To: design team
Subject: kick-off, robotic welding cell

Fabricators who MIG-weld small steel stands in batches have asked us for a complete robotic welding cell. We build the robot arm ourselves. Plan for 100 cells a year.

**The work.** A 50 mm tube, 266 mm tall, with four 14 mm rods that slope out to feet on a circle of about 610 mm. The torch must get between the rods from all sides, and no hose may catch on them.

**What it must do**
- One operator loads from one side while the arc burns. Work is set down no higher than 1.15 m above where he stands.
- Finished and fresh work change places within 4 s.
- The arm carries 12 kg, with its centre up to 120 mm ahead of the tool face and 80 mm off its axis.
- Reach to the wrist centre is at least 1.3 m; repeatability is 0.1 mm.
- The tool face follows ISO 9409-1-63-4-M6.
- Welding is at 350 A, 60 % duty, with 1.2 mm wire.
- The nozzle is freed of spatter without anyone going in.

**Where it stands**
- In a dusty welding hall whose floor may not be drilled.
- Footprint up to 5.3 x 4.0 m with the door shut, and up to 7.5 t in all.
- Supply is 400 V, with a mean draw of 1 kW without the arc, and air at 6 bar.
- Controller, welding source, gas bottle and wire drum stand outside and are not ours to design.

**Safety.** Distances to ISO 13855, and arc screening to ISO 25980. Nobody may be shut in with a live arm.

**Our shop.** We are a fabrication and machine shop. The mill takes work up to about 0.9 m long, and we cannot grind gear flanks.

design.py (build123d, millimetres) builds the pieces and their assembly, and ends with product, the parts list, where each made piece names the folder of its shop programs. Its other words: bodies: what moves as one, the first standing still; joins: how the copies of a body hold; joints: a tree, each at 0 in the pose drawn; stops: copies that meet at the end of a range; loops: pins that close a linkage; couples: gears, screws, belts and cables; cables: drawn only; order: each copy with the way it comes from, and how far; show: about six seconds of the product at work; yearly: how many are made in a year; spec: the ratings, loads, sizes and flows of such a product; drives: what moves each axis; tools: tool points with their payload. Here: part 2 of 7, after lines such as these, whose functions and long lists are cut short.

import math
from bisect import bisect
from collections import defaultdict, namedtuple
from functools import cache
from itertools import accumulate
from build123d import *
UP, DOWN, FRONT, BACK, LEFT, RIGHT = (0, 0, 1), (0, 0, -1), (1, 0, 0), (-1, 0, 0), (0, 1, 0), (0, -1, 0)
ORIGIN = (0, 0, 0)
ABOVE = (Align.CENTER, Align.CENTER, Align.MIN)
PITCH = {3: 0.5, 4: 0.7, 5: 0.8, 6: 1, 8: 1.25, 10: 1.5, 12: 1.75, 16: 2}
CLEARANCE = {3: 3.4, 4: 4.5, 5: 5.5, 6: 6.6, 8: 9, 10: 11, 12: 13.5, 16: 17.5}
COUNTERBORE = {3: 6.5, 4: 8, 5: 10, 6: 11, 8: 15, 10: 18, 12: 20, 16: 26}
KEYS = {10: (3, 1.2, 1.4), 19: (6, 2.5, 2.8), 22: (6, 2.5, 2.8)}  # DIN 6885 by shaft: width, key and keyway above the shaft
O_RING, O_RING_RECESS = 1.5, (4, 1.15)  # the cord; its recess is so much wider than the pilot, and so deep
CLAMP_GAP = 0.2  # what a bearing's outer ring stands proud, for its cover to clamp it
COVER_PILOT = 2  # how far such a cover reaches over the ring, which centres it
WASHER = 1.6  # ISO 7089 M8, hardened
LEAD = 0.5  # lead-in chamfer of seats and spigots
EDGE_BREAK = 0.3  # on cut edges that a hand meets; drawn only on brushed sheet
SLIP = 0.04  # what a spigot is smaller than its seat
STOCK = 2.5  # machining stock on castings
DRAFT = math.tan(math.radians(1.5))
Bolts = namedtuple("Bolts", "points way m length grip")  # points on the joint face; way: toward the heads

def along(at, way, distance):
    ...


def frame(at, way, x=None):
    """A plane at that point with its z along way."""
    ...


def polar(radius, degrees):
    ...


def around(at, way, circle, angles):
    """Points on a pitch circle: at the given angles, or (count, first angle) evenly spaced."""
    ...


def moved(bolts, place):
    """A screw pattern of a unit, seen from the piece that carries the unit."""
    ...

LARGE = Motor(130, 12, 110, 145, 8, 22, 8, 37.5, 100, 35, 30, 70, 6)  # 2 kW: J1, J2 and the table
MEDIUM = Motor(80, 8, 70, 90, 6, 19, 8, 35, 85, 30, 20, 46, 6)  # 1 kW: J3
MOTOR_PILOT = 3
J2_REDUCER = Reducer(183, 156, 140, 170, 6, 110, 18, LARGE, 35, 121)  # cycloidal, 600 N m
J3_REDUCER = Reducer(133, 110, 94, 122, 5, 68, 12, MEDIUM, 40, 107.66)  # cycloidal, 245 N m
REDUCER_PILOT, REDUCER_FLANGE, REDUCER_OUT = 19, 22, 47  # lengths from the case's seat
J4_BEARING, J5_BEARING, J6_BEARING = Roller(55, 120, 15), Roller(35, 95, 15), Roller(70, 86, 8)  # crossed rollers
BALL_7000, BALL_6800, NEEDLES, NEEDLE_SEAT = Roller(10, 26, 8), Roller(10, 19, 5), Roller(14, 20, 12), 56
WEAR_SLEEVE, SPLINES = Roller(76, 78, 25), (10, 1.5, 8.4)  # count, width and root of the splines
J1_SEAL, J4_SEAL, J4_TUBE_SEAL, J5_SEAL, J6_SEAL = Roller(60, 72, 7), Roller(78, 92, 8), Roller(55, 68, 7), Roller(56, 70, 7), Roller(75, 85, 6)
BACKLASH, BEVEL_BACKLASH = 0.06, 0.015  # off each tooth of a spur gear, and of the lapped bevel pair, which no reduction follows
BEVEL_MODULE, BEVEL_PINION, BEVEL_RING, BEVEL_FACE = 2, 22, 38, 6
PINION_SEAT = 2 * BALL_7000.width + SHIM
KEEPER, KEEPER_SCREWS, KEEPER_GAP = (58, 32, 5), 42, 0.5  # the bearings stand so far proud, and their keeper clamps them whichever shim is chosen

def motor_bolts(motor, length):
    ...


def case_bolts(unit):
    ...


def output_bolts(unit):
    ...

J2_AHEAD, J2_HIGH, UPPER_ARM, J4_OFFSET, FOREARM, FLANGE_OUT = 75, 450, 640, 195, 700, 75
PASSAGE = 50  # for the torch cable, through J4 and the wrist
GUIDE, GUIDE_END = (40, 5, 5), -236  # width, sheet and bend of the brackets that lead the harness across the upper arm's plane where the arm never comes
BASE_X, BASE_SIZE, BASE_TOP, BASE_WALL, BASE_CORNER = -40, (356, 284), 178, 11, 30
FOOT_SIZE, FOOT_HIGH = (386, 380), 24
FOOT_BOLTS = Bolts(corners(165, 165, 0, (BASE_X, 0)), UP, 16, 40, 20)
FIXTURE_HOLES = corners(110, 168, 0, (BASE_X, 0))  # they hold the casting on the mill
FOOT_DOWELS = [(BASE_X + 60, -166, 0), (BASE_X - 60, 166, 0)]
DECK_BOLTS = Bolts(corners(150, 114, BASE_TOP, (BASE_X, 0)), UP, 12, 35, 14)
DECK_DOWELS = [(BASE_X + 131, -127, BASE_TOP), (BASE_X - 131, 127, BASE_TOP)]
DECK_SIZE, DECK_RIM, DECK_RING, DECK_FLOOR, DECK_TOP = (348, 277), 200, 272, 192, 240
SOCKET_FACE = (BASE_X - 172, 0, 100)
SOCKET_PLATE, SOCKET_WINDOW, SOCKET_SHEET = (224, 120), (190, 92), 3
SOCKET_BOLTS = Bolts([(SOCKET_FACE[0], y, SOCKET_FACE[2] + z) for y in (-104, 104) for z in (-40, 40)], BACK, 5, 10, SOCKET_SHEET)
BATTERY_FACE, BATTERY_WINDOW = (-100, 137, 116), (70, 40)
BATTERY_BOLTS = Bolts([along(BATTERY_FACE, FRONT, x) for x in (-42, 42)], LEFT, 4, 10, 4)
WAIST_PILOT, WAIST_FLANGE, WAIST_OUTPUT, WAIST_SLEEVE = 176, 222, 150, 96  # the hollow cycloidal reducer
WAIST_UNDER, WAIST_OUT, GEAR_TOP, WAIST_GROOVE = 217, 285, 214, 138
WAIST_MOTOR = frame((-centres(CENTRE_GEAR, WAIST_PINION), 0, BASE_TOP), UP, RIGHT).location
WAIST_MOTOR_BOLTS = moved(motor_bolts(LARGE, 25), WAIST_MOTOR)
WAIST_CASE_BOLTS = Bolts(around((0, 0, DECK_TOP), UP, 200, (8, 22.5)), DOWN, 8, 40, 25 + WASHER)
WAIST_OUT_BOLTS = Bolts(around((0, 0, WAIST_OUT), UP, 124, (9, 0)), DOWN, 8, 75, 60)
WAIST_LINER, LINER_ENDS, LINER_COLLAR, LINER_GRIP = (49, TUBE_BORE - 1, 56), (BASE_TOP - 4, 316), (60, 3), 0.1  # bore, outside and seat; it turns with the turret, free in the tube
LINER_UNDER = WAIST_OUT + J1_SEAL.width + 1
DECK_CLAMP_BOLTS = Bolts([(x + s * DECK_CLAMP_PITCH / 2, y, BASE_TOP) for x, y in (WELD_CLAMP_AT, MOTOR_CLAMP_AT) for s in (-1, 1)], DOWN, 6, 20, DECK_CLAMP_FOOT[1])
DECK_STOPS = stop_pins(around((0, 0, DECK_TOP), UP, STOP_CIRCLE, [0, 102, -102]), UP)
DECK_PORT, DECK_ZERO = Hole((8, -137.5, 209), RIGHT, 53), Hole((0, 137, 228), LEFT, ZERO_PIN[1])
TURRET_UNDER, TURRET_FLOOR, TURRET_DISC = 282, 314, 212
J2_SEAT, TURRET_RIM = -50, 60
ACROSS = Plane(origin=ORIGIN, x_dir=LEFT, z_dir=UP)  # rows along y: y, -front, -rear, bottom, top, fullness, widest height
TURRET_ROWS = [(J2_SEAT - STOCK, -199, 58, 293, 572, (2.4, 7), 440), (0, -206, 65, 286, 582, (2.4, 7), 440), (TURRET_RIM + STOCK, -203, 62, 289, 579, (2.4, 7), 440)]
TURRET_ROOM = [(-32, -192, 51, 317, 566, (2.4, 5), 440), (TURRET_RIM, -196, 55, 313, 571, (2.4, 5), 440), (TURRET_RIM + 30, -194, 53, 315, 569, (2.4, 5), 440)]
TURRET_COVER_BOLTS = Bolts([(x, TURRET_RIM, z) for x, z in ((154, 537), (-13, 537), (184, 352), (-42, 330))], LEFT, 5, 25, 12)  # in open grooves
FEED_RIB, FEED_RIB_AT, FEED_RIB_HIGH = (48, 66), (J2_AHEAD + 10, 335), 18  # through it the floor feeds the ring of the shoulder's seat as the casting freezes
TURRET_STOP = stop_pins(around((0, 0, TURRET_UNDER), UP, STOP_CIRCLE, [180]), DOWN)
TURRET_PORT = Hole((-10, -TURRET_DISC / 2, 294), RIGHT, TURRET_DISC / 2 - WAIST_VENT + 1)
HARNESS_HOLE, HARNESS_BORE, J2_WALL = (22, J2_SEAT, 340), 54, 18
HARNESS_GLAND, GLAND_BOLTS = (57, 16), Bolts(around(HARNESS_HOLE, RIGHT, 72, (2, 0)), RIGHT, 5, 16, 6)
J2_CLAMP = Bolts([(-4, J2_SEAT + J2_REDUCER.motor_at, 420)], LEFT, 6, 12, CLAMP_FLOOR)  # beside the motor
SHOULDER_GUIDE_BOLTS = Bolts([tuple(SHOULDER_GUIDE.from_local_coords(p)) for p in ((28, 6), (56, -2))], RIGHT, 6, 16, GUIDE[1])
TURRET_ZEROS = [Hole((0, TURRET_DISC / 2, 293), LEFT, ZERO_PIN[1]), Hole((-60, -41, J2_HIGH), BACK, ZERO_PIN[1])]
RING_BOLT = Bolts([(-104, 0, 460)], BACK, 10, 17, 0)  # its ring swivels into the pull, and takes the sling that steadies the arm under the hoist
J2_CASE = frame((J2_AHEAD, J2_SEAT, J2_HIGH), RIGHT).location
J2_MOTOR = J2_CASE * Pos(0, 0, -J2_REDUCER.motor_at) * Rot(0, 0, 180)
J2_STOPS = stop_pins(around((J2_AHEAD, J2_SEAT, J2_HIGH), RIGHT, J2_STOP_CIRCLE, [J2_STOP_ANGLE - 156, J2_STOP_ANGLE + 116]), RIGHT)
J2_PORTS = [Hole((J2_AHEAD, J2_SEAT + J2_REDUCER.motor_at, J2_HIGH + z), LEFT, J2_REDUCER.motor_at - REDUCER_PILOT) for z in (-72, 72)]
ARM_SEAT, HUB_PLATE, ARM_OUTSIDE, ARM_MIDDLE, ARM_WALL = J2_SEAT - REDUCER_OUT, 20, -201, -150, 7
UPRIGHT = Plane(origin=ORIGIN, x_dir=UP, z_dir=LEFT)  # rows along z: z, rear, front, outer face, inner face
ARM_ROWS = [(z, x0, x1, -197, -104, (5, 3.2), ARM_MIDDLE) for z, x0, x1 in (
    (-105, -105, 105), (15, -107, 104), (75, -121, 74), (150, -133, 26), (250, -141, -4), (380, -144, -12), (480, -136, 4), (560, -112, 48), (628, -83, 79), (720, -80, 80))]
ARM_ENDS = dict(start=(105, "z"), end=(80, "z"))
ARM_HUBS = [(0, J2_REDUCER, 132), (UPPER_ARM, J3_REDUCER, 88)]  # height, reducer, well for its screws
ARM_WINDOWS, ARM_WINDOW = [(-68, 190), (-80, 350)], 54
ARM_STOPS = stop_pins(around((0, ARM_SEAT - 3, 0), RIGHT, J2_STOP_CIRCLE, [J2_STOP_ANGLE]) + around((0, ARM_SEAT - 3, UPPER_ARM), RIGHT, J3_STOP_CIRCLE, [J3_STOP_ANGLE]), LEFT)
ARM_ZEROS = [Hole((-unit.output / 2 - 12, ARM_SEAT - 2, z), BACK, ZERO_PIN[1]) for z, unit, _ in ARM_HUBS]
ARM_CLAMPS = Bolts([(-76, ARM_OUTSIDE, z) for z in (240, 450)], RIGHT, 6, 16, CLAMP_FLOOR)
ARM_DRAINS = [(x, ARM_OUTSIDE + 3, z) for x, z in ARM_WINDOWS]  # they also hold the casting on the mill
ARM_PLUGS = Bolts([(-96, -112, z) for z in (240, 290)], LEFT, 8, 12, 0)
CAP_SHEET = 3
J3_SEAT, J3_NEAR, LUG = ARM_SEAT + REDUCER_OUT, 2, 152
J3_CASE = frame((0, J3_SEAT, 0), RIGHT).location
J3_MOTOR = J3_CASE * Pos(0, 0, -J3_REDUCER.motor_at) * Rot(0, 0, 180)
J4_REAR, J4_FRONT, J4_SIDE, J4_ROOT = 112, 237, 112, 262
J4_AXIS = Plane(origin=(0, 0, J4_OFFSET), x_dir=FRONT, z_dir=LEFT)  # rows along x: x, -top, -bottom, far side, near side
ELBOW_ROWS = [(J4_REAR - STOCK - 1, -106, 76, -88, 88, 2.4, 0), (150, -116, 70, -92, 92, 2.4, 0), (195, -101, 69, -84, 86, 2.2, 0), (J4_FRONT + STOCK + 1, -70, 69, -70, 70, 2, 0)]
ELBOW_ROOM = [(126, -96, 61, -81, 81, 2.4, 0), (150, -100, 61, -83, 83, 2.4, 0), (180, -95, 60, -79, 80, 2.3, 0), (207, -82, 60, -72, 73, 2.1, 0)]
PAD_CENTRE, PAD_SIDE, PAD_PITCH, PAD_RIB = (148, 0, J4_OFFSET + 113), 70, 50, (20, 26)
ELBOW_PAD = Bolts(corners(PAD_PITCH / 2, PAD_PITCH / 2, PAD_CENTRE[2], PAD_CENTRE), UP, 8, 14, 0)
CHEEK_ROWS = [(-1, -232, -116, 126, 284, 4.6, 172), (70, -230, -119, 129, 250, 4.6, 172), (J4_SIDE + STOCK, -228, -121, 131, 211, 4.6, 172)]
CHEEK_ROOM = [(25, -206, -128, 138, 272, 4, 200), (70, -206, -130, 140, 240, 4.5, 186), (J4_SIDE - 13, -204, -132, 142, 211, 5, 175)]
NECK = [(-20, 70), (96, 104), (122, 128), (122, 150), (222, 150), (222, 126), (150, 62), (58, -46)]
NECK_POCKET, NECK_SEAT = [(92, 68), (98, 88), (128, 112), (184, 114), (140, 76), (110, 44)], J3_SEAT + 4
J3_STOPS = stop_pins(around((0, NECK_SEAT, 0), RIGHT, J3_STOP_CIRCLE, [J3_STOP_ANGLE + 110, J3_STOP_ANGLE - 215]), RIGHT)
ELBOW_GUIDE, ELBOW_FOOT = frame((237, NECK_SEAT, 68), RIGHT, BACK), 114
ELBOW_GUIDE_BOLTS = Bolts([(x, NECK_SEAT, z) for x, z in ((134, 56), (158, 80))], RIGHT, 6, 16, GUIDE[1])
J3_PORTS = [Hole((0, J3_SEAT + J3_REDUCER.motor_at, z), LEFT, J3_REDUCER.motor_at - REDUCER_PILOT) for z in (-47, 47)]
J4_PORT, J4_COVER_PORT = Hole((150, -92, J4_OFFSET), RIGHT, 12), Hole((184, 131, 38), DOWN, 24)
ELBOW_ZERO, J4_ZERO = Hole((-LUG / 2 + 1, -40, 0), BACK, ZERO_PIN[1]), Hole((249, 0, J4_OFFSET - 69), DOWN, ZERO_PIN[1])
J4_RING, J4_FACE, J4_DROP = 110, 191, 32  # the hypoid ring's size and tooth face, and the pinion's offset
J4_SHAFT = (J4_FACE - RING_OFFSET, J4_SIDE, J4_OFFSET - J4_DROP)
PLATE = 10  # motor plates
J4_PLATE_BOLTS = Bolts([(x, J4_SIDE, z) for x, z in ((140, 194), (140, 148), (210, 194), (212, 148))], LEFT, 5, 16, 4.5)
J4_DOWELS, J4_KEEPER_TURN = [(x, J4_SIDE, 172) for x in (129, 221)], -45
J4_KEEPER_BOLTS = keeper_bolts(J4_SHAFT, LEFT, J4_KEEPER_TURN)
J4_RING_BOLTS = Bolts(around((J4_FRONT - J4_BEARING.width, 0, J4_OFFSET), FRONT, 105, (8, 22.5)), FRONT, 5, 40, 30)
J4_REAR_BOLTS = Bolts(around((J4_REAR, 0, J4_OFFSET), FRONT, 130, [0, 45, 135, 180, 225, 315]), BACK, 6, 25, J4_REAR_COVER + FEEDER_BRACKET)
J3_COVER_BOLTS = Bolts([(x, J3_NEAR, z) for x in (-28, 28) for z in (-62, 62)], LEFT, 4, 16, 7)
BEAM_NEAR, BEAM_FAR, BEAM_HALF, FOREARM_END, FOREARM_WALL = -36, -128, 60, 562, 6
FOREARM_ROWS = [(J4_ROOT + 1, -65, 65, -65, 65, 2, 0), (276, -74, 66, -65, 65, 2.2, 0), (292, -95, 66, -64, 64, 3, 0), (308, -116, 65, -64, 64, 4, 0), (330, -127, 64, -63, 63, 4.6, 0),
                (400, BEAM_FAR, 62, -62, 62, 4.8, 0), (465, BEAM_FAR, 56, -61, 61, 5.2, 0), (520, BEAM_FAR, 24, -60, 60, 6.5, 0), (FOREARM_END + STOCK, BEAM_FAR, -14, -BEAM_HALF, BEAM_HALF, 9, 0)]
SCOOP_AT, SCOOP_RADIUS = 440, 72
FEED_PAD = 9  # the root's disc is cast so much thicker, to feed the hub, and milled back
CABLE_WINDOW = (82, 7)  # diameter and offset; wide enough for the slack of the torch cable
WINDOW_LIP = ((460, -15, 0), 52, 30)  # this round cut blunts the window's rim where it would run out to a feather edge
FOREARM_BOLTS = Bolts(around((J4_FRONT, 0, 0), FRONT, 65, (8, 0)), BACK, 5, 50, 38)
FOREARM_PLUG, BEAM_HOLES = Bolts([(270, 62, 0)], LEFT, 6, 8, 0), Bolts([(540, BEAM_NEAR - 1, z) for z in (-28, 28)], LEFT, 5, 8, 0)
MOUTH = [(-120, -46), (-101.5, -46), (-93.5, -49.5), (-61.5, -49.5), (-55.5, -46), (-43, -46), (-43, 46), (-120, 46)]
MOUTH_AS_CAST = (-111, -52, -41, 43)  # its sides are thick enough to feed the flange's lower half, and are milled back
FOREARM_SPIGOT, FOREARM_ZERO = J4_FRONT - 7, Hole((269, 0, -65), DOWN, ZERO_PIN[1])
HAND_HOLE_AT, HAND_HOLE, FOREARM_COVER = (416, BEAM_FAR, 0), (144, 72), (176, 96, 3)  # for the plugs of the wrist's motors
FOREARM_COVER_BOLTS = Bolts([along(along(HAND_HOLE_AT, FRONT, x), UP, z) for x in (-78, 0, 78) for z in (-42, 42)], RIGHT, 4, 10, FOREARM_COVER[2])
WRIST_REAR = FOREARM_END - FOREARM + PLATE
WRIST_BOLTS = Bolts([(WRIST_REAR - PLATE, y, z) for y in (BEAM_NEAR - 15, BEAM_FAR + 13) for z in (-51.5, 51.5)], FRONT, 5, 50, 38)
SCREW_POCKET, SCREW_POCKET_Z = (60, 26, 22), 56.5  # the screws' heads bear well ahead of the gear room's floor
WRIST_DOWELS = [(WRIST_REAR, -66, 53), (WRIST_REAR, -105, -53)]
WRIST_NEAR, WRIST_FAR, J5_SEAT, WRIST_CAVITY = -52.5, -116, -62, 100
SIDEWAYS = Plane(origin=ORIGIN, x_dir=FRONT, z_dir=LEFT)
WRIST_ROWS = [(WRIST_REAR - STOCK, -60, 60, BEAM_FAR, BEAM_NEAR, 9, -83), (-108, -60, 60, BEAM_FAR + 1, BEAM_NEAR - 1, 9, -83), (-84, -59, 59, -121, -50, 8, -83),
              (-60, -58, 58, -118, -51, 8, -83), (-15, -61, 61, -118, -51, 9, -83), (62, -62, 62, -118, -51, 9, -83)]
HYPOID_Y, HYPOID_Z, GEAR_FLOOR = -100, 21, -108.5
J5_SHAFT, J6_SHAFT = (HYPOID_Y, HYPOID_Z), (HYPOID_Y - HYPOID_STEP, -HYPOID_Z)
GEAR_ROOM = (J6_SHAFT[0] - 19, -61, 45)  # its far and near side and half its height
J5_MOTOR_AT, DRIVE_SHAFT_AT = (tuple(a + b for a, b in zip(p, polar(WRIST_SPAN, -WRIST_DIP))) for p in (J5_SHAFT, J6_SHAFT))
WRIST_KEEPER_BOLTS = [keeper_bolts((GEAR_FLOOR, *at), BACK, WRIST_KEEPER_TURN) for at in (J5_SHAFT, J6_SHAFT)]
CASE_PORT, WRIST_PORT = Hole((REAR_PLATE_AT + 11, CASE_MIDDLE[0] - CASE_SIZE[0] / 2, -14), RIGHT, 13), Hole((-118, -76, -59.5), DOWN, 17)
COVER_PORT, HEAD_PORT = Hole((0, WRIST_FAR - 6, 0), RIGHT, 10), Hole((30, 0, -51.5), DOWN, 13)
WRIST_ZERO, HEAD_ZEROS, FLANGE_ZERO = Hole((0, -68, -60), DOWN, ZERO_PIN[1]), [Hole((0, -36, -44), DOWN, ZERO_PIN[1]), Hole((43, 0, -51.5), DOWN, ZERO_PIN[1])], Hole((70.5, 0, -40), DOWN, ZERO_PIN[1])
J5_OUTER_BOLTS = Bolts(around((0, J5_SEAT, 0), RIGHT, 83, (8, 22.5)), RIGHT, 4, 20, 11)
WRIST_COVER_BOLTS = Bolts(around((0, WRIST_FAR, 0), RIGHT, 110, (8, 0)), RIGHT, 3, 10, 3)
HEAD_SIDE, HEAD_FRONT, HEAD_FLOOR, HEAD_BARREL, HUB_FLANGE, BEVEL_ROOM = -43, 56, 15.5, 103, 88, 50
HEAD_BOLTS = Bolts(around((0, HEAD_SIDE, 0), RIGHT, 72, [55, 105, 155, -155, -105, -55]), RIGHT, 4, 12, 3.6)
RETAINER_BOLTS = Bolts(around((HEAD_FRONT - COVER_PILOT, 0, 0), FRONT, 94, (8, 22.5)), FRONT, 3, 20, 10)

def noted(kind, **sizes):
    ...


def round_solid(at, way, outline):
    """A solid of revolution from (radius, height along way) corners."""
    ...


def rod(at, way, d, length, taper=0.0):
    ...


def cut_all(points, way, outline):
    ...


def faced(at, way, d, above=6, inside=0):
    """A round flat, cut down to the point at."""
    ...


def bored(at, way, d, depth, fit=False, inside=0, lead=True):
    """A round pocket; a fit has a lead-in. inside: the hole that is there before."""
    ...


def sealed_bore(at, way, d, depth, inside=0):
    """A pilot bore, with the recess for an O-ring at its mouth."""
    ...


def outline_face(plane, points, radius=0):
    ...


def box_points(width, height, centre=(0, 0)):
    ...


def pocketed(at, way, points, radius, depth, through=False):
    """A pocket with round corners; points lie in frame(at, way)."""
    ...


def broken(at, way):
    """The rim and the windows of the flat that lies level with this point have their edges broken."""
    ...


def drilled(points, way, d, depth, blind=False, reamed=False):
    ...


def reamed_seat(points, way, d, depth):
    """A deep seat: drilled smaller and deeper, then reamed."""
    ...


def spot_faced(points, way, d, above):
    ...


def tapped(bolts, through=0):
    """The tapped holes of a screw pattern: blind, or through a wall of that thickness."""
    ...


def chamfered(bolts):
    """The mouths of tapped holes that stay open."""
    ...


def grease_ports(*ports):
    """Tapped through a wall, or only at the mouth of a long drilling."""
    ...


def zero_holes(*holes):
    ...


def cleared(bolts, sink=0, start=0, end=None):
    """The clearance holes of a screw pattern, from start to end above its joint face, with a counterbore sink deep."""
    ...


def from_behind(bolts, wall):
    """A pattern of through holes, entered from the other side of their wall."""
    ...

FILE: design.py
def threads(*patterns, male=False):
    return [{"male": male, "d": b.m, "pitch": PITCH[b.m], "from": p, "to": along(p, b.way, b.grip - b.length - (0 if male else 2 * PITCH[b.m]))} for b in patterns for p in b.points]


def plate(plane, outline, thickness):
    """A blank cut from sheet, lying on the plane."""
    noted("plate", plane=plane, outline=outline, thickness=thickness)
    extrude(outline, thickness, dir=plane.z_dir)


def flat_plate(points, thickness, radius=0, plane=Plane.XY):
    plate(plane, outline_face(plane, points, radius), thickness)


def cut_out(plane, thickness, circles=(), faces=()):
    """Holes that the laser cuts: (u, v, diameter), and faces."""
    shapes = [plane * Pos(u, v) * Face(Wire.make_circle(d / 2)) for u, v, d in circles] + list(faces)
    noted("cut out", faces=shapes)
    add([Solid.extrude(f, plane.z_dir * thickness) for f in shapes], mode=Mode.SUBTRACT)


def local(plane, points, d):
    return [(*tuple(plane.to_local_coords(Vector(p)))[:2], d) for p in points]


def square_tube(size, length, mitre=0):
    """Hollow section along z from 0; mitre slants both ends about x."""
    width, height, wall = size
    noted("sawn", size=size, length=length, radius=2 * wall, mitre=mitre)
    over = height if mitre else 0
    start = Plane.XY.offset(-over)
    extrude(outline_face(start, box_points(width, height), 2 * wall), length + 2 * over, dir=UP)
    extrude(outline_face(start, box_points(width - 2 * wall, height - 2 * wall), wall), length + 2 * over, dir=UP, mode=Mode.SUBTRACT)
    if mitre:
        split(bisect_by=Plane.XY.rotated((mitre, 0, 0)), keep=Keep.TOP)
        split(bisect_by=Plane(origin=(0, 0, length), z_dir=Plane.XY.rotated((-mitre, 0, 0)).z_dir), keep=Keep.BOTTOM)


def channel(plane, width, legs, thickness, radius, length):
    """Sheet bent square: the web lies on the plane, across its y; legs: their heights at -y and +y, 0 for none; length along its x."""
    noted("bent", plane=plane, width=width, legs=legs, thickness=thickness, radius=radius)
    side = Plane(origin=plane.origin, x_dir=plane.y_dir, z_dir=plane.x_dir)
    for inset, mode in ((0, Mode.ADD), (thickness, Mode.SUBTRACT)):
        ends = [s * (width / 2 - (inset if leg else 0)) for s, leg in zip((-1, 1), legs)]
        top = max(legs) + inset
        flat = Face(Wire.make_polygon([(ends[0], inset), (ends[1], inset), (ends[1], top), (ends[0], top)]))
        bends = [v for v in flat.vertices() if abs(v.Y - inset) < 0.01 and legs[v.X > 0]]
        extrude(side * flat.fillet_2d(radius + thickness - inset, bends), length, dir=plane.x_dir, mode=mode)


def brushed(sheet, thickness):
    """Breaks the cut edges of a sheet piece's outline, on both faces."""
    noted("brushed", sharp=sheet)
    flanks = [f for f in sheet.faces() if any(abs(e.length - thickness) < 0.01 for e in f.edges()) and not any(e.is_closed for e in f.edges())]
    chamfer([e for f in flanks for e in f.edges() if abs(e.length - thickness) > 0.01], EDGE_BREAK)


def offset_outline(plane, points, inset, radius):
    """The outline drawn in by inset all round."""
    ring = [Vector(*p) for p in points]
    turn = math.copysign(1, sum(a.cross(b).Z for a, b in zip(ring, ring[1:] + ring[:1])))
    inward = [Vector(0, 0, turn).cross(b - a).normalized() for a, b in zip(ring, ring[1:] + ring[:1])]
    return outline_face(plane, [tuple(p + (m + n) * (inset / (1 + m.dot(n))))[:2] for p, m, n in zip(ring, inward[-1:] + inward, inward)], radius)


def drafted(plane, points, radius, height, draft=DRAFT):
    """A body that narrows from its outline on the plane, for the sand to let go."""
    return Solid.make_loft([offset_outline(plane.offset(h), points, abs(h) * draft, radius).outer_wire() for h in (0, height)], ruled=True)


def end_draft(way, pull, start, end, parting=0, slope=0.018):
    """The slab from start to end along way, whose faces fall away from the parting on both sides: it gives a blank's square ends their draft."""
    plane, far = Plane(along(ORIGIN, pull, parting), way, Vector(way).cross(Vector(pull))), 150
    ridge = [(start, 0), (start + slope * far, -far), (end - slope * far, -far), (end, 0), (end - slope * far, far), (start + slope * far, far)]
    return Solid.extrude(outline_face(plane.offset(-500), ridge), plane.z_dir * 1000)


def side_plane(y):
    """The plane across the arm at y, with points as (x, z)."""
    return frame((0, y, 0), RIGHT)


def involute(module, teeth, backlash, steps=5):
    """Points (radius, angle from the tooth's middle) up one flank."""
    pitch = module * teeth / 2
    base, root, tip = pitch * math.cos(math.radians(20)), pitch - 1.25 * module, pitch + module
    roll = lambda r: math.tan(a := math.acos(min(base / r, 1))) - a
    half = (math.pi * module / 2 - backlash) / (2 * pitch) + roll(pitch)
    return [(r, math.degrees(half - roll(r))) for r in (root + (tip - root) * k / steps for k in range(steps + 1))]


def gear_face(gear, z):
    flank, edges, step = involute(gear.module, gear.teeth, BACKLASH), [], 360 / gear.teeth
    spot = lambda r, a: Vector(*polar(r, a), z)
    (root, foot), (tip, land) = flank[0], flank[-1]
    for a in (k * step for k in range(gear.teeth)):
        edges += [Edge.make_spline([spot(r, a - b) for r, b in flank]), Edge.make_three_point_arc(spot(tip, a - land), spot(tip, a), spot(tip, a + land)),
                  Edge.make_spline([spot(r, a + b) for r, b in flank[::-1]]), Edge.make_three_point_arc(spot(root, a + foot), spot(root, a + step / 2), spot(root, a + step - foot))]
    return Face(Wire(edges))


def bevel_teeth(plane, teeth, mate):
    """Straight bevel teeth whose cones meet at the plane's origin; the wheel lies along its z."""
    radius, height = BEVEL_MODULE * teeth / 2, BEVEL_MODULE * mate / 2
    cone = math.hypot(radius, height)
    spur = teeth * cone / height
    flank = involute(BEVEL_MODULE, spur, BEVEL_BACKLASH, 9)
    flank = [(flank[0][0] - 0.6, flank[0][1]), *flank[2:]]
    def spot(r, a, turn, scale_):
        out = r - BEVEL_MODULE * spur / 2
        ray, middle = Vector(*polar(radius + out * height / cone, turn + a * spur / teeth), height - out * radius / cone), Vector(*polar(radius, turn), height)
        return plane.from_local_coords(ray * (scale_ * cone ** 2 / ray.dot(middle)))
    ring = flank + [(r, -a) for r, a in flank[::-1]]
    return [Solid.make_loft([Wire.make_polygon([spot(r, a, 360 * k / teeth, s) for r, a in ring]) for s in (1, 1 - BEVEL_FACE / cone)], ruled=True) for k in range(teeth)]


def bevel_root(teeth, mate):
    """The root cone's outer and inner corner as (radius, height)."""
    radius, height = BEVEL_MODULE * teeth / 2, BEVEL_MODULE * mate / 2
    cone, deep = math.hypot(radius, height), 1.3 * BEVEL_MODULE
    outer = (radius - deep * height / cone, height + deep * radius / cone)
    return outer, tuple(v * (1 - BEVEL_FACE / cone) for v in outer)


def key_on(shaft, start, length):
    """The parallel key that stands on a bought shaft along z, toward +x."""
    width, high, _ = KEYS[shaft]
    with Locations((shaft / 2 + high - width / 2, 0, start)):
        Box(width, width, length, align=ABOVE)


def splines(start, length, mode, play=0):
    """Straight splines along z on a diameter of 10: the grooves of a shaft, or the teeth of its hub, which bear on both flanks and have play at their tips."""
    count, width, root = SPLINES
    with Locations((0, 0, start)), PolarLocations(root / 2 + play, count):
        Box(1, width, length, align=(Align.MIN, Align.CENTER, Align.MIN), mode=mode)


def keyway(shaft, start, length):
    width, _, high = KEYS[shaft]
    noted("keyway", width=width, to=shaft / 2 + high, start=start, length=length)
    with Locations((0, 0, start)):
        Box(shaft / 2 + high, width, length, align=(Align.MIN, Align.CENTER, Align.MIN), mode=Mode.SUBTRACT)


# ======================================================================== sculpted bodies


def section(x, y0, y1, z0, z1, n, mid, slope, side):
    """The outline across X at x: y0 to y1 wide at height mid, z0 to z1 high. n: 2 an ellipse, 3 full, 6 nearly square; (above, below) if they differ. Both halves lean in from mid by slope, the draft."""
    y, half, edges = (y0 + y1) / 2, (y1 - y0) / 2, []
    for high, power in zip((z1 - mid, z0 - mid), n if isinstance(n, tuple) else (n, n)):
        if abs(high) < 1e-6:
            edges.append(Edge.make_line((x, y1, mid), (x, y0, mid)))
            continue
        lean = min(slope * abs(high), 0.6 * half)
        turns = [k * math.pi / 400 for k in range(401)]
        rise = [abs(math.sin(t)) ** (2 / power) if 0 < k < 400 else 0 for k, t in enumerate(turns)]
        fine = [Vector(x, y + (half - lean * r) * math.copysign(abs(math.cos(t)) ** (2 / power), math.cos(t)), mid + high * r) for t, r in zip(turns, rise)]
        run = [0, *accumulate((b - a).length for a, b in zip(fine, fine[1:]))]
        spots = [(bisect(run, s := run[-1] * k / 12) - 1, s) for k in range(1, 12)]
        points = [fine[0], *(fine[i] + (fine[i + 1] - fine[i]) * ((s - run[i]) / (run[i + 1] - run[i])) for i, s in spots), fine[-1]]
        ways = [Vector(0, -lean, way * high).normalized() * (run[-1] / 12) for way in (1, -1)]
        edges.append(Edge.make_spline(points, ways, parameters=list(range(13)), scale=False))
    return Wire([edges[side < 0], Edge.make_line((x, y0, mid), (x, y1, mid))] if side else edges)


def rounded(s, depth, how):
    """Rows that close the end s over depth: a "dome", a barrel about "y" or "z" (which narrows at its tip, for draft), or "flat" with an edge of that radius."""
    x, y0, y1, z0, z1, n, mid = s
    y, out = (y0 + y1) / 2, []
    for f in (0.12, 0.2, 0.3, 0.4, 0.5, 0.6, 0.7, 0.8, 0.87, 0.93, 0.97, 0.99, 1):
        fy, fz = {"dome": (f, f), "y": (1, f), "z": (f, 1 - (1 - f) ** 4 * 1.3), "flat": (1, 1)}[how]
        edge = abs(depth) * (1 - f) * (how == "flat")
        out.append((x + depth * (1 - math.sqrt(1 - f * f)), y + (y0 - y) * fy + edge, y + (y1 - y) * fy - edge, mid + (z0 - mid) * fz + edge, mid + (z1 - mid) * fz - edge, n, mid))
    return out


def even(rows):
    """Rows at even steps, on curves that pass through the given ones and never overshoot them: a loft through uneven sections bulges."""
    flat = [(*r[:5], *(r[5] if isinstance(r[5], tuple) else (r[5], r[5])), r[6]) for r in rows]
    steps = [math.hypot(b[0] - a[0], max(abs(v - u) for u, v in zip(a[1:5], b[1:5]))) for a, b in zip(flat, flat[1:])]
    rates = [[(v - u) / h for u, v in zip(a, b)] for a, b, h in zip(flat, flat[1:], steps)]
    slopes = [rates[0], *([2 * p * q / (p + q) if p * q > 0 else 0 for p, q in zip(a, b)] for a, b in zip(rates, rates[1:])), rates[-1]]
    out, count = [], min(max(round(sum(steps) / 15), 20), 40)
    for i in range(count):
        s, k = i * sum(steps) / (count - 1), 0
        while k < len(steps) - 1 and s > steps[k]:
            s, k = s - steps[k], k + 1
        t, h = s / steps[k], steps[k]
        r = [(1 + 2 * t) * (1 - t) ** 2 * a + t * (1 - t) ** 2 * h * p + t * t * (3 - 2 * t) * b + t * t * (t - 1) * h * q for a, b, p, q in zip(flat[k], flat[k + 1], slopes[k], slopes[k + 1])]
        out.append((*r[:5], (r[5], r[6]), r[7]))
    return out


def laid(rows, wall, start, end, past):
    rows = [(*r[:5], r[5] if len(r) > 5 else 2.5, r[6] if len(r) > 6 else (r[3] + r[4]) / 2) for r in rows]
    if wall:
        slope = lambda k, i: (rows[min(k + 1, len(rows) - 1)][i] - rows[max(k - 1, 0)][i]) / (rows[min(k + 1, len(rows) - 1)][0] - rows[max(k - 1, 0)][0])
        rows = [(r[0], *(r[i] + wall * math.hypot(1, slope(k, i)) * (1 if i % 2 else -1) for i in range(1, 5)), *r[5:]) for k, r in enumerate(rows)]
    for way, how in ((1, start), (-1, end)):
        first, rest = (rows[0], rows[1:]) if way > 0 else (rows[-1], rows[-2::-1])
        first = (first[0] + way * (wall if how else -past * bool(wall)), *first[1:])
        rows = ((rounded(first, way * max(how[0] - wall, 1), how[1]) if how else [first]) + rest)[::way]
    return even(rows)


def body(rows, wall=0.0, start=None, end=None, side=0, past=1.0, draft=1.5, at=Plane.XY):
    """A smooth solid along X through rows (x, y0, y1, z0, z1, n, mid); n and mid may be left off; mid = z0 (a flat bottom) is for solid bodies with square or dome ends only.
    start, end: (depth, "dome", "y", "z" or "flat") closes that end inside the first or last x, round or with an edge radius, and the next row lies further in than depth; None cuts it square and leaves it open.
    With wall: the room inside, which runs past an open end. side: 1 or -1 gives only what lies above or below mid; a room then reaches 1 past it, so that a half shell is the one less the other. at: where X, Y and Z lie."""
    rows = [(*r[:6], r[6] - side * bool(wall)) for r in laid(rows, wall, start, end, past)]
    near = [(rows[max(k - 1, 0)], rows[min(k + 1, len(rows) - 1)]) for k in range(len(rows))]
    steep = [min(math.hypot(1, max(abs(b[1] - a[1]), abs(b[2] - a[2])) / (b[0] - a[0])), 4) for a, b in near]
    return Solid.make_loft([at * section(*r, math.tan(math.radians(draft)) * s, side) for r, s in zip(rows, steep)])


# ======================================================================== the arm's castings
# Each has a blank (as cast, with stock), the room that its core leaves, and the cuts that finish it.


@cache
def base_blank():
    under, boss = Plane.XY.offset(-STOCK), BASE_TOP + 2 * STOCK
    with BuildPart() as blank:
        add(drafted(under, box_points(*BASE_SIZE, (BASE_X, 0)), BASE_CORNER, boss, DRAFT * 0.7))
        add(drafted(under, box_points(*FOOT_SIZE, (BASE_X, 0)), 26, FOOT_HIGH + STOCK, 2 * DRAFT))
        # the room is eight-sided: its corners carry the deck's screws and dowels
        x, y, cut = BASE_SIZE[0] / 2 - BASE_WALL, BASE_SIZE[1] / 2 - BASE_WALL, 58
        room = [(BASE_X + i * u, j * v) for i, j, flip in ((1, 1, 1), (-1, 1, -1), (-1, -1, 1), (1, -1, -1)) for u, v in ((x, y - cut + 14), (x - cut, y))[::flip]]
        add(drafted(Plane.XY.offset(BASE_TOP + 2 * STOCK), room, 12, -boss - 2 * STOCK, DRAFT * 0.7), mode=Mode.SUBTRACT)
    return blank.part


@cache
def make_base():
    with BuildPart() as part:
        add(base_blank())
        pocketed((BASE_X, 0, -6), DOWN, box_points(FOOT_SIZE[0] + 70, FOOT_SIZE[1] + 70), 33, 6)
        pocketed((BASE_X, 0, BASE_TOP + 6), UP, box_points(BASE_SIZE[0] + 70, BASE_SIZE[1] + 70), 33, 6)
        drilled(FOOT_BOLTS.points, DOWN, CLEARANCE[FOOT_BOLTS.m], FOOT_HIGH)
        drilled(FIXTURE_HOLES, DOWN, CLEARANCE[6], FOOT_HIGH)
        drilled(FOOT_DOWELS, DOWN, 8, 12, blind=True, reamed=True)
        spot_faced([along(p, UP, FOOT_BOLTS.grip) for p in FOOT_BOLTS.points], UP, COUNTERBORE[FOOT_BOLTS.m], 10)
        tapped(DECK_BOLTS)
        drilled(DECK_DOWELS, UP, 8, 14, blind=True, reamed=True)
        pocketed(along(SOCKET_FACE, BACK, 8), BACK, box_points(SOCKET_PLATE[0] + 6, SOCKET_PLATE[1] + 6), 9, 8)
        pocketed(SOCKET_FACE, BACK, box_points(*SOCKET_WINDOW), 9, 18, through=True)
        tapped(SOCKET_BOLTS)
        pocketed(along(BATTERY_FACE, LEFT, 6), LEFT, box_points(104, 58), 9, 6)
        pocketed(BATTERY_FACE, LEFT, box_points(*BATTERY_WINDOW), 6, 12, through=True)
        tapped(BATTERY_BOLTS, through=12)
    return part.part


@cache
def deck_blank():
    under, top = BASE_TOP - STOCK, DECK_TOP + STOCK
    with BuildPart() as blank:
        add(drafted(Plane.XY.offset(under), box_points(*DECK_SIZE, (BASE_X, 0)), BASE_CORNER - 3, DECK_RIM - under, 2 * DRAFT))
        add(round_solid(ORIGIN, UP, [(0, under), (DECK_RING / 2 + 2, under), (DECK_RING / 2 + 1, 212), (DECK_RING / 2, top - 6), (DECK_RING / 2 - 3, top), (0, top)]))
        add(drafted(Plane.XY.offset(DECK_RIM - 1), box_points(110, 190, (-150, 0)), 30, 24, 0.9))  # the sloping hood over the pinion
        add([rod(along(p, UP, under - DECK_TOP), UP, 34, top - under, DRAFT) for p in DECK_STOPS.points])
        add(rod((0, 0, top), DOWN, WAIST_PILOT - 2 * STOCK, top - DECK_FLOOR - STOCK, 2 * DRAFT), mode=Mode.SUBTRACT)
    return blank.part


@cache
def make_deck():
    motor = tuple(WAIST_MOTOR.position)
    with BuildPart() as part:
        add(deck_blank())
        pocketed((BASE_X + 6, 0, BASE_TOP - 6), DOWN, box_points(DECK_SIZE[0] + 84, DECK_SIZE[1] + 70), 33, 6)
        sealed_bore(motor, DOWN, LARGE.pilot, MOTOR_PILOT + 1)
        bored(motor, DOWN, 58, 50)
        seat = WAIST_CASE_BOLTS.grip - WASHER
        spot_faced([along(p, DOWN, seat) for p in WAIST_CASE_BOLTS.points], DOWN, 17, DECK_TOP - BASE_TOP - seat)
        cleared(WAIST_CASE_BOLTS, end=seat)
        tapped(WAIST_MOTOR_BOLTS._replace(points=[p for p in WAIST_MOTOR_BOLTS.points if p[0] > motor[0]]), through=DECK_FLOOR - BASE_TOP + 3)
        tapped(WAIST_MOTOR_BOLTS._replace(points=[p for p in WAIST_MOTOR_BOLTS.points if p[0] < motor[0]]))
        drilled(DECK_DOWELS, DOWN, 8, 12, blind=True, reamed=True)
        tapped(DECK_CLAMP_BOLTS)
        faced((0, 0, DECK_TOP), UP, DECK_RING + 20, inside=WAIST_PILOT - 8)
        sealed_bore((0, 0, DECK_TOP), UP, WAIST_PILOT, DECK_TOP - DECK_FLOOR, inside=(WAIST_PILOT - 12, DECK_TOP - DECK_FLOOR - STOCK - 1))
        bored((0, 0, DECK_FLOOR), UP, J1_SEAL.bore, DECK_FLOOR - BASE_TOP + 1, fit=True)
        cleared(DECK_BOLTS, sink=12)
        tapped(DECK_STOPS)
        grease_ports(DECK_PORT)
        zero_holes(DECK_ZERO)
    return part.part


@cache
def turret_core():
    j2 = (J2_AHEAD, 0, J2_HIGH)
    with BuildPart() as room:
        add(body(TURRET_ROOM, draft=0, at=ACROSS))
        add(rod(along(j2, RIGHT, 40), LEFT, 200, 40 + J2_SEAT + J2_REDUCER.motor_at + STOCK, 3 * DRAFT), mode=Mode.SUBTRACT)
        add([drafted(side_plane(-40), box_points(31, 31, (x, z)), 8, -135, 2 * DRAFT) for x, _, z in TURRET_COVER_BOLTS.points], mode=Mode.SUBTRACT)
        add(drafted(side_plane(-40), box_points(*FEED_RIB, FEED_RIB_AT), 6, -FEED_RIB_HIGH, 2 * DRAFT), mode=Mode.SUBTRACT)
    return room.part


@cache
def turret_skin():
    with BuildPart() as blank:
        add(body(TURRET_ROWS, draft=0, at=ACROSS))
        rim, under = TURRET_DISC / 2, TURRET_UNDER - STOCK
        add(round_solid(ORIGIN, UP, [(0, under - 3), (rim, under - 3), (rim, TURRET_FLOOR - 12), (rim - 10, TURRET_FLOOR - 2), (0, TURRET_FLOOR - 2)]) & end_draft(UP, LEFT, under - 0.5, TURRET_FLOOR - 4))
        add(body([(-152, -26, 26, under, 304, 5, 292), (-70, -48, 48, under, 307, 5, 292)], start=(8, "flat"), draft=3, at=Plane(origin=ORIGIN, x_dir=FRONT, z_dir=UP)))  # the tab for the stop pin
        add([rod(along(p, FRONT, 54), BACK, 50, 54 + STOCK, 0.14) for p in RING_BOLT.points])
        add(rod((J2_AHEAD, J2_SEAT - STOCK, J2_HIGH), LEFT, J2_REDUCER.pilot - 2 * STOCK, REDUCER_PILOT + 1, 2 * DRAFT), mode=Mode.SUBTRACT)
    return blank.part


def motor_pilot(case, unit):
    """It is bored with the reducer's seat, from that side, so that the input gear runs true."""
    bored(along(case.position, LEFT, REDUCER_PILOT + 1), RIGHT, unit.motor.pilot, unit.motor_at - REDUCER_PILOT, fit=True, lead=False)


@cache
def make_turret():
    seat, motor = tuple(J2_CASE.position), tuple(J2_MOTOR.position)
    with BuildPart() as part:
        add(turret_skin())
        add(turret_core(), mode=Mode.SUBTRACT)
        pocketed((0, J2_SEAT - 5, 0), RIGHT, [(-80, 311), (85, 311), (97, 299), (97, 270), (220, 270), (220, 589), (-80, 589)], 11, 5)
        sealed_bore(seat, RIGHT, J2_REDUCER.pilot, REDUCER_PILOT + 1, inside=(J2_REDUCER.pilot - 10, REDUCER_PILOT - STOCK))
        motor_pilot(J2_CASE, J2_REDUCER)
        tapped(moved(case_bolts(J2_REDUCER), J2_CASE))
        tapped(J2_STOPS, through=J2_WALL + 2)
        bored(HARNESS_HOLE, RIGHT, HARNESS_BORE, J2_REDUCER.motor_at + 3)
        tapped(GLAND_BOLTS)
        tapped(SHOULDER_GUIDE_BOLTS)
        pocketed((0, TURRET_RIM + 5, 0), LEFT, [(-80, -312), (96, -312), (96, -274), (222, -274), (222, -595), (-80, -595)], 11, 5)
        faced(motor, LEFT, 186, above=4)
        bored(motor, LEFT, LARGE.pilot + O_RING_RECESS[0], O_RING_RECESS[1], inside=LARGE.pilot)
        tapped(moved(motor_bolts(LARGE, 25), J2_MOTOR), through=J2_REDUCER.motor_at - REDUCER_PILOT)
        spot_faced(J2_CLAMP.points, LEFT, 34, 4)
        tapped(J2_CLAMP)
        grease_ports(*J2_PORTS)
        tapped(TURRET_COVER_BOLTS)
        pocketed((-24, 0, TURRET_UNDER - 7), DOWN, box_points(330, 280), 33, 7)
        bored((0, 0, TURRET_UNDER), DOWN, WAIST_OUTPUT, WAIST_OUT - TURRET_UNDER, fit=True)
        bored((0, 0, WAIST_OUT), DOWN, J1_SEAL.outside, J1_SEAL.width + 1, fit=True)
        bored((0, 0, LINER_UNDER), DOWN, LINER_COLLAR[0] + 4, LINER_COLLAR[1])
        bored((0, 0, LINER_UNDER + LINER_COLLAR[1]), DOWN, WAIST_LINER[2], 29, fit=True)
        tapped(WAIST_OUT_BOLTS)
        tapped(TURRET_STOP, through=25)
        grease_ports(TURRET_PORT)
        drilled([(TURRET_PORT.at[0], TURRET_PORT.at[1] + TURRET_PORT.depth - 1, WAIST_OUT)], DOWN, 5, TURRET_PORT.at[2] - WAIST_OUT, blind=True)
        spot_faced(RING_BOLT.points, BACK, 40, 4)
        tapped(RING_BOLT)
        zero_holes(*TURRET_ZEROS)
    return part.part


@cache
def upper_arm_skin():
    with BuildPart() as skin:
        add(body(ARM_ROWS, at=UPRIGHT, **ARM_ENDS))
        for z, unit, well in ARM_HUBS:
            add(rod((0, ARM_MIDDLE, z), LEFT, unit.output + 26, ARM_SEAT + 3 + STOCK - ARM_MIDDLE, 2 * DRAFT))
            add(rod((0, ARM_MIDDLE, z), RIGHT, well + 34, ARM_MIDDLE - ARM_OUTSIDE + STOCK, 2 * DRAFT))
        add([rod(along(p, RIGHT, 12), LEFT, 38, 12 + STOCK, 4 * DRAFT) for p in ARM_STOPS.points])
        add([rod(along(p, LEFT, 9), RIGHT, 34, 9 + STOCK, 4 * DRAFT) for p in ARM_CLAMPS.points])
    return skin.part


@cache
def upper_arm_core():
    with BuildPart() as core:
        add(body(ARM_ROWS, ARM_WALL, at=UPRIGHT, **ARM_ENDS))
        for z, unit, well in ARM_HUBS:
            add(rod((0, ARM_SEAT, z), RIGHT, unit.output + 14, HUB_PLATE + STOCK, 4 * DRAFT), mode=Mode.SUBTRACT)
            add(rod((0, ARM_OUTSIDE, z), LEFT, well + 28, 18, 4 * DRAFT), mode=Mode.SUBTRACT)
            add(rod((0, ARM_MIDDLE, z), RIGHT, well - 2, ARM_MIDDLE - ARM_OUTSIDE + 30, 2 * DRAFT))
        add([rod(p, RIGHT, 36, 22, 4 * DRAFT) for p in ARM_STOPS.points] + [rod(p, LEFT, 24, 21, 4 * DRAFT) for p in ARM_CLAMPS.points], mode=Mode.SUBTRACT)
        add([rod(along(p, LEFT, 6), RIGHT, 28, 20, 4 * DRAFT) for p in ARM_PLUGS.points], mode=Mode.SUBTRACT)
        add([rod((x, ARM_MIDDLE, z), LEFT, ARM_WINDOW + 4, 75, 2 * DRAFT) for x, z in ARM_WINDOWS])
    return core.part


def cap_bolts(z, well):
    return Bolts(around((0, ARM_OUTSIDE, z), RIGHT, well + 14, (6, 0)), RIGHT, 4, 10, CAP_SHEET)

@cache
def make_upper_arm():
    with BuildPart() as part:
        add(upper_arm_skin())
        add(upper_arm_core(), mode=Mode.SUBTRACT)
        drilled(ARM_DRAINS, RIGHT, CLEARANCE[6], 14)
        for z, unit, well in ARM_HUBS:
            faced((0, ARM_SEAT + 3, z), LEFT, unit.output + 30, above=4)
            bored((0, ARM_SEAT + 3, z), LEFT, unit.output, 3, fit=True)
            faced((0, ARM_OUTSIDE, z), RIGHT, well + 38, above=4, inside=well - 10)
            bored((0, ARM_OUTSIDE, z), RIGHT, well, ARM_SEAT - HUB_PLATE - ARM_OUTSIDE, inside=(well - 8, ARM_SEAT - HUB_PLATE - ARM_OUTSIDE - STOCK - 1))
            drilled(moved(output_bolts(unit), frame((0, J2_SEAT, z), RIGHT).location).points, LEFT, CLEARANCE[8], HUB_PLATE + STOCK)
            tapped(cap_bolts(z, well))
        spot_faced(ARM_STOPS.points, LEFT, 40, 4)
        tapped(ARM_STOPS, through=24)
        spot_faced(ARM_CLAMPS.points, RIGHT, 36, 4)
        tapped(ARM_CLAMPS)
        spot_faced(ARM_PLUGS.points, LEFT, 18, 10)
        tapped(ARM_PLUGS, through=15)
        zero_holes(*ARM_ZEROS)
    return part.part


@cache
def elbow_skin():
    far, near = J3_SEAT - STOCK, J3_NEAR + STOCK
    with BuildPart() as skin:
        add(body(ELBOW_ROWS, at=J4_AXIS) & end_draft(FRONT, LEFT, J4_REAR - STOCK - 0.5, J4_FRONT + STOCK + 0.5))
        add(body(CHEEK_ROWS, draft=0, at=ACROSS))
        add([drafted(side_plane(0), box_points(PAD_SIDE, 24, (PAD_CENTRE[0], PAD_CENTRE[2] - 8)), 4, s * PAD_SIDE / 2) for s in (-1, 1)])
        add(drafted(side_plane(near), NECK, 8, near - far - 4))
        add(rod((0, near + 0.5, 0), RIGHT, LUG, near + 0.5 - far, DRAFT))
        add(drafted(side_plane(far), NECK_POCKET, 5, -40, 2 * DRAFT), mode=Mode.SUBTRACT)
        add(rod((0, far, 0), LEFT, J3_REDUCER.pilot - 2 * STOCK, REDUCER_PILOT + 1, 2 * DRAFT), mode=Mode.SUBTRACT)
    return skin.part


@cache
def elbow_core():
    with BuildPart() as core:
        add(body(ELBOW_ROOM, at=J4_AXIS))
        add(body(CHEEK_ROOM, draft=0, at=ACROSS))
        for x in {p[0] for p in ELBOW_PAD.points}:  # a rib under each pair of lifting threads
            extrude(outline_face(side_plane(90), box_points(PAD_RIB[0], 2 * PAD_RIB[1], (x, PAD_CENTRE[2])), 6), 180, dir=RIGHT, mode=Mode.SUBTRACT)
        add(rod(J4_SHAFT, RIGHT, 44, NEEDLE_SEAT, 4 * DRAFT), mode=Mode.SUBTRACT)
        add(rod(J4_SHAFT, RIGHT, 58, 20, 4 * DRAFT), mode=Mode.SUBTRACT)
        add(round_solid((0, 0, J4_OFFSET), FRONT, [(0, J4_REAR - 34), (52, J4_REAR - 32), (55, J4_REAR - 6), (55, 140), (39, 200), (39, J4_FRONT + 6), (36, J4_FRONT + 32), (0, J4_FRONT + 34)]))
    return core.part


@cache
def make_elbow_casing():
    j4, motor = (0, 0, J4_OFFSET), tuple(J3_MOTOR.position)
    with BuildPart() as part:
        add(elbow_skin())
        add(elbow_core(), mode=Mode.SUBTRACT)
        faced((0, J3_SEAT, 0), RIGHT, LUG + 4, above=4, inside=J3_REDUCER.pilot - 10)
        sealed_bore((0, J3_SEAT, 0), RIGHT, J3_REDUCER.pilot, REDUCER_PILOT + 1, inside=(J3_REDUCER.pilot - 10, REDUCER_PILOT - STOCK))
        motor_pilot(J3_CASE, J3_REDUCER)
        tapped(moved(case_bolts(J3_REDUCER), J3_CASE))
        spot_faced(J3_STOPS.points, RIGHT, 26, 4)
        tapped(J3_STOPS)
        pocketed(along(ELBOW_GUIDE.origin, RIGHT, 4), RIGHT, box_points(76, GUIDE[0] + 14, (30 - ELBOW_FOOT, 0)), 9, 4)
        tapped(ELBOW_GUIDE_BOLTS)
        faced((0, J3_NEAR, 0), LEFT, LUG + 36, above=4)
        bored((0, J3_NEAR, 0), LEFT, 116, J3_NEAR - motor[1])
        bored(motor, LEFT, MEDIUM.pilot + O_RING_RECESS[0], O_RING_RECESS[1], inside=MEDIUM.pilot)
        tapped(moved(motor_bolts(MEDIUM, 20), J3_MOTOR))
        tapped(J3_COVER_BOLTS)
        grease_ports(*J3_PORTS, J4_PORT)
        faced((175, J4_SIDE, 172), LEFT, 140, above=4)
        bored(J4_SHAFT, LEFT, BALL_7000.outside, PINION_SEAT - KEEPER_GAP, fit=True)
        reamed_seat([along(J4_SHAFT, RIGHT, PINION_SEAT - KEEPER_GAP)], LEFT, NEEDLES.outside, NEEDLE_SEAT + 2 - PINION_SEAT)
        tapped(J4_KEEPER_BOLTS)
        drilled(J4_DOWELS, LEFT, 5, 10, blind=True, reamed=True)
        tapped(J4_PLATE_BOLTS._replace(points=J4_PLATE_BOLTS.points[:2]), through=15)
        tapped(J4_PLATE_BOLTS._replace(points=J4_PLATE_BOLTS.points[2:]))
        faced(along(j4, FRONT, J4_FRONT - COVER_PILOT - CLAMP_GAP), FRONT, 150, above=6, inside=72)
        sealed_bore(along(j4, FRONT, J4_FRONT - COVER_PILOT), FRONT, J4_BEARING.outside, J4_BEARING.width - COVER_PILOT, inside=72)
        bored(along(j4, FRONT, J4_FRONT - J4_BEARING.width), FRONT, 88, 18, inside=72)
        tapped(J4_RING_BOLTS, through=18)
        pocketed(along(j4, FRONT, J4_REAR - 4), BACK, box_points(210, 186, (0, -19)), 11, 4)
        sealed_bore(along(j4, FRONT, J4_REAR), BACK, J4_RING + 6, 18, inside=104)
        tapped(J4_REAR_BOLTS, through=18)
        faced(PAD_CENTRE, UP, 1.5 * PAD_SIDE, above=5)
        tapped(ELBOW_PAD)
        chamfered(ELBOW_PAD)
        for at, way in (((0, J3_SEAT, 0), RIGHT), ((0, NECK_SEAT, 0), RIGHT), ((0, J3_NEAR, 0), LEFT), (J4_SHAFT, LEFT), ((J4_FRONT - COVER_PILOT - CLAMP_GAP, 0, 0), FRONT), ((J4_REAR, 0, 0), BACK), (PAD_CENTRE, UP)):
            broken(at, way)
        zero_holes(ELBOW_ZERO)
    return part.part


def scoop(grown):
    """What is taken from the forearm's near side, to leave the torch cable free; it widens away from the parting."""
    def outline(z, more):
        x, y, r = SCOOP_AT - more, BEAM_NEAR - more, SCOOP_RADIUS + more
        flat = Face(Wire.make_polygon([(x, y, z), (FOREARM, y, z), (FOREARM, 150, z), (x, 150, z)]))
        return flat.fillet_2d(r, [v for v in flat.vertices() if v.X < x + 1 and v.Y < y + 1]).outer_wire()
    return Solid.make_loft([outline(-80, grown + 0.9), outline(0.4, grown - 0.9), outline(80, grown + 0.9)], ruled=True)


@cache
def forearm_skin():
    spigot, (x, y, _), (length, high, _) = FOREARM_SPIGOT, HAND_HOLE_AT, FOREARM_COVER
    with BuildPart() as skin:
        add(body(FOREARM_ROWS) & end_draft(FRONT, UP, J4_ROOT + 1.2, FOREARM_END + STOCK - 0.2))
        add(body([(x + s * (length / 2 + 6), y - STOCK - 1.5, y + 36, -high / 2 - 3, high / 2 + 3, 14, 0) for s in (-1, 1)]) & end_draft(FRONT, UP, x - length / 2 - 2, x + length / 2 + 2))  # the cover's seat
        add(scoop(0), mode=Mode.SUBTRACT)
        add(round_solid(ORIGIN, FRONT, [(0, spigot - 6), (30.5, spigot - 6), (41.5, J4_FRONT - STOCK), (41.5, J4_ROOT - FEED_PAD - 2), (62, J4_ROOT - FEED_PAD), (62, J4_ROOT + 4), (0, J4_ROOT + 4)])
            & end_draft(FRONT, UP, spigot - STOCK, FOREARM))
    return skin.part


@cache
def forearm_core():
    rows = [r for r in FOREARM_ROWS if J4_ROOT + 10 < r[0] < FOREARM_END] + [(FOREARM_END - 18, BEAM_FAR, 2, -BEAM_HALF, BEAM_HALF, 7, 0)]
    window = CABLE_WINDOW[0] / 2
    with BuildPart() as core:
        add(body(rows, FOREARM_WALL, past=0))
        add(scoop(FOREARM_WALL + 1), mode=Mode.SUBTRACT)
        add(round_solid(ORIGIN, FRONT, [(0, 188), (20, 190), (22.5, 212), (22.5, 290), (0, 290)]))
        add(round_solid((0, CABLE_WINDOW[1], 0), FRONT, [(0, 410), (window, 410), (window, 500), (window - 4, 516), (0, 518)]))
        add(rod(WINDOW_LIP[0], RIGHT, *WINDOW_LIP[1:]))
        add(body([(FOREARM_END + x, *MOUTH_AS_CAST, 7, 0) for x in (-30, 34)]))
    return core.part


def collar(at, way, d, outside, depth):
    """A spigot of diameter d, left standing by a cut round it."""
    noted("collar", at=at, way=way, d=d, outside=outside, depth=depth)
    cut_all([at], way, [(d / 2 - LEAD, 0), (outside / 2, 0), (outside / 2, -depth), (d / 2, -depth), (d / 2, -LEAD)])


@cache
def make_forearm():
    spigot, end = FOREARM_SPIGOT, (FOREARM_END, 0, 0)
    with BuildPart() as part:
        add(forearm_skin())
        add(forearm_core(), mode=Mode.SUBTRACT)
        faced((spigot, 0, 0), BACK, 80, above=4, inside=40)
        collar((spigot, 0, 0), BACK, J4_BEARING.bore - SLIP, 96, J4_FRONT - spigot)
        collar((J4_FRONT, 0, 0), BACK, WEAR_SLEEVE.bore, 128, J4_ROOT + 1 - J4_FRONT)
        bored((spigot, 0, 0), BACK, PASSAGE, 60, inside=42)
        tapped(FOREARM_BOLTS)
        faced((FOREARM_END, (BEAM_NEAR + BEAM_FAR) / 2, 0), FRONT, 164, above=4, inside=64)
        pocketed(end, FRONT, MOUTH, 6, 22, through=True)
        tapped(moved(WRIST_BOLTS, Pos(FOREARM, 0, 0)))
        drilled([(FOREARM_END, y, z) for _, y, z in WRIST_DOWELS], FRONT, 5, 10, blind=True, reamed=True)
        spot_faced(FOREARM_PLUG.points, LEFT, 12, 6)
        tapped(FOREARM_PLUG)
        spot_faced(BEAM_HOLES.points, LEFT, 12, 3)
        tapped(BEAM_HOLES, through=11)
        pocketed(along(HAND_HOLE_AT, RIGHT, 5), RIGHT, box_points(FOREARM_COVER[0] + 20, FOREARM_COVER[1] + 20), 11, 5)
        pocketed(HAND_HOLE_AT, RIGHT, box_points(*HAND_HOLE), 11, 15, through=True)
        tapped(FOREARM_COVER_BOLTS, through=16)
        for at, way in (((J4_ROOT + 1, 0, 0), BACK), (end, FRONT), (HAND_HOLE_AT, RIGHT)):
            broken(at, way)
        zero_holes(FOREARM_ZERO)
    return part.part


@cache
def wrist_arm_blank():
    with BuildPart() as blank:
        add(body(WRIST_ROWS, end=(62, "z"), draft=4, at=SIDEWAYS) & end_draft(FRONT, LEFT, WRIST_REAR - STOCK + 0.2, FOREARM, -83))
        add(rod((0, -83, 0), LEFT, 116, 83 + WRIST_NEAR + STOCK, DRAFT))
        add(rod((0, -83, 0), RIGHT, 120, -83 - WRIST_FAR + STOCK, DRAFT))
        add(rod((0, WRIST_FAR - 4, 0), LEFT, J5_BEARING.outside - 3, -85 - WRIST_FAR + 4, 2 * DRAFT), mode=Mode.SUBTRACT)
        add(drafted(side_plane(BEAM_NEAR), box_points(46, 72, (-81, 0)), 10, 34, 0.12), mode=Mode.SUBTRACT)
    return blank.part


@cache
def make_wrist_arm():
    rear, seat, shafts = (WRIST_REAR, 0, 0), WRIST_BOLTS.points[0][0] + WRIST_BOLTS.grip, (J5_SHAFT, J6_SHAFT)
    (length, width, deep), (far, near, half) = SCREW_POCKET, GEAR_ROOM
    with BuildPart() as part:
        add(wrist_arm_blank())
        faced((0, WRIST_NEAR, 0), LEFT, 176, above=6)
        for z in (-SCREW_POCKET_Z, SCREW_POCKET_Z):
            for y, way in ((BEAM_NEAR + 2, LEFT), (BEAM_FAR - 2, RIGHT)):
                pocketed((seat + length / 2, y, z), way, box_points(length, width), 3.5, deep)
        faced((0, WRIST_FAR, 0), RIGHT, 136, above=6, inside=84)
        sealed_bore((0, WRIST_FAR, 0), RIGHT, WRIST_CAVITY, J5_SEAT - J5_BEARING.width - WRIST_FAR, inside=(84, 28))
        bored((0, J5_SEAT - J5_BEARING.width, 0), RIGHT, J5_BEARING.outside, J5_BEARING.width, fit=True, lead=False)
        bored((0, J5_SEAT, 0), RIGHT, J5_SEAL.outside, WRIST_NEAR - J5_SEAT + 1, fit=True)
        tapped(from_behind(J5_OUTER_BOLTS, WRIST_NEAR - J5_SEAT), through=WRIST_NEAR - J5_SEAT)
        tapped(WRIST_COVER_BOLTS)
        faced((WRIST_REAR, (BEAM_NEAR + BEAM_FAR) / 2, 0), BACK, 164, above=4)
        pocketed(rear, BACK, [(far, -half), (near, -half), (near, half), (far, half)], 6, GEAR_FLOOR - WRIST_REAR)
        drilled([(GEAR_FLOOR, *p) for p in (J5_MOTOR_AT, DRIVE_SHAFT_AT)], BACK, 10, 3, blind=True)
        for shaft in shafts:
            bored((GEAR_FLOOR, *shaft), BACK, BALL_7000.outside, PINION_SEAT - KEEPER_GAP, fit=True)
        reamed_seat([(GEAR_FLOOR + PINION_SEAT - KEEPER_GAP, *p) for p in shafts], BACK, NEEDLES.outside, NEEDLE_SEAT - PINION_SEAT)
        drilled([(GEAR_FLOOR + NEEDLE_SEAT - KEEPER_GAP, *p) for p in shafts], BACK, 17, 17)
        for bolts in WRIST_KEEPER_BOLTS:
            tapped(bolts)
        drilled([along(p, FRONT, PLATE) for p in WRIST_BOLTS.points], BACK, CLEARANCE[WRIST_BOLTS.m], WRIST_BOLTS.grip - PLATE)
        drilled(WRIST_DOWELS, BACK, 5, 10, blind=True, reamed=True)
        grease_ports(WRIST_PORT)
        zero_holes(WRIST_ZERO)
    return part.part


@cache
def wrist_head_blank():
    barrel, hub = HEAD_BARREL / 2, HUB_FLANGE / 2
    with BuildPart() as blank:
        add(round_solid(ORIGIN, FRONT, [(0, 6), (barrel - 10, 6), (barrel, 16), (barrel, 64), (0, 64)]) & end_draft(FRONT, UP, 9, HEAD_FRONT - COVER_PILOT + STOCK))
        add(round_solid(ORIGIN, RIGHT, [(0, 23), (hub - 8, 23), (hub, 31), (hub, 50), (0, 50)]) & end_draft(RIGHT, UP, 26, STOCK - HEAD_SIDE))
    return blank.part


@cache
def make_wrist_head():
    front, seat = (HEAD_FRONT - COVER_PILOT - CLAMP_GAP, 0, 0), HEAD_FRONT - J6_BEARING.width
    with BuildPart() as part:
        add(wrist_head_blank())
        faced(front, FRONT, HEAD_BARREL + 6, above=6)
        bored(front, FRONT, J6_BEARING.outside, front[0] - seat, fit=True)
        bored((seat, 0, 0), FRONT, 81, seat - HEAD_FLOOR)
        bored((HEAD_FLOOR, 0, 0), FRONT, PASSAGE, 8, fit=True)
        tapped(RETAINER_BOLTS)
        faced((0, HEAD_SIDE, 0), RIGHT, HUB_FLANGE + 2, above=10)
        bored((0, HEAD_SIDE, 0), RIGHT, BEVEL_ROOM, 13, fit=True)
        tapped(HEAD_BOLTS)
        grease_ports(HEAD_PORT)
        zero_holes(*HEAD_ZEROS)
    return part.part


# ======================================================================== the arm's gears, turned pieces, plates and covers


def ring_outline(inside, outside, start, end):
    return [(inside / 2, start), (outside / 2, start), (outside / 2, end), (inside / 2, end)]


def toothed(gear, start):
    noted("teeth", gear=gear, start=start)
    add(Solid.extrude(gear_face(gear, start - gear.hub_length - 1), Vector(0, 0, gear.width + gear.hub_length + 2)), mode=Mode.INTERSECT)
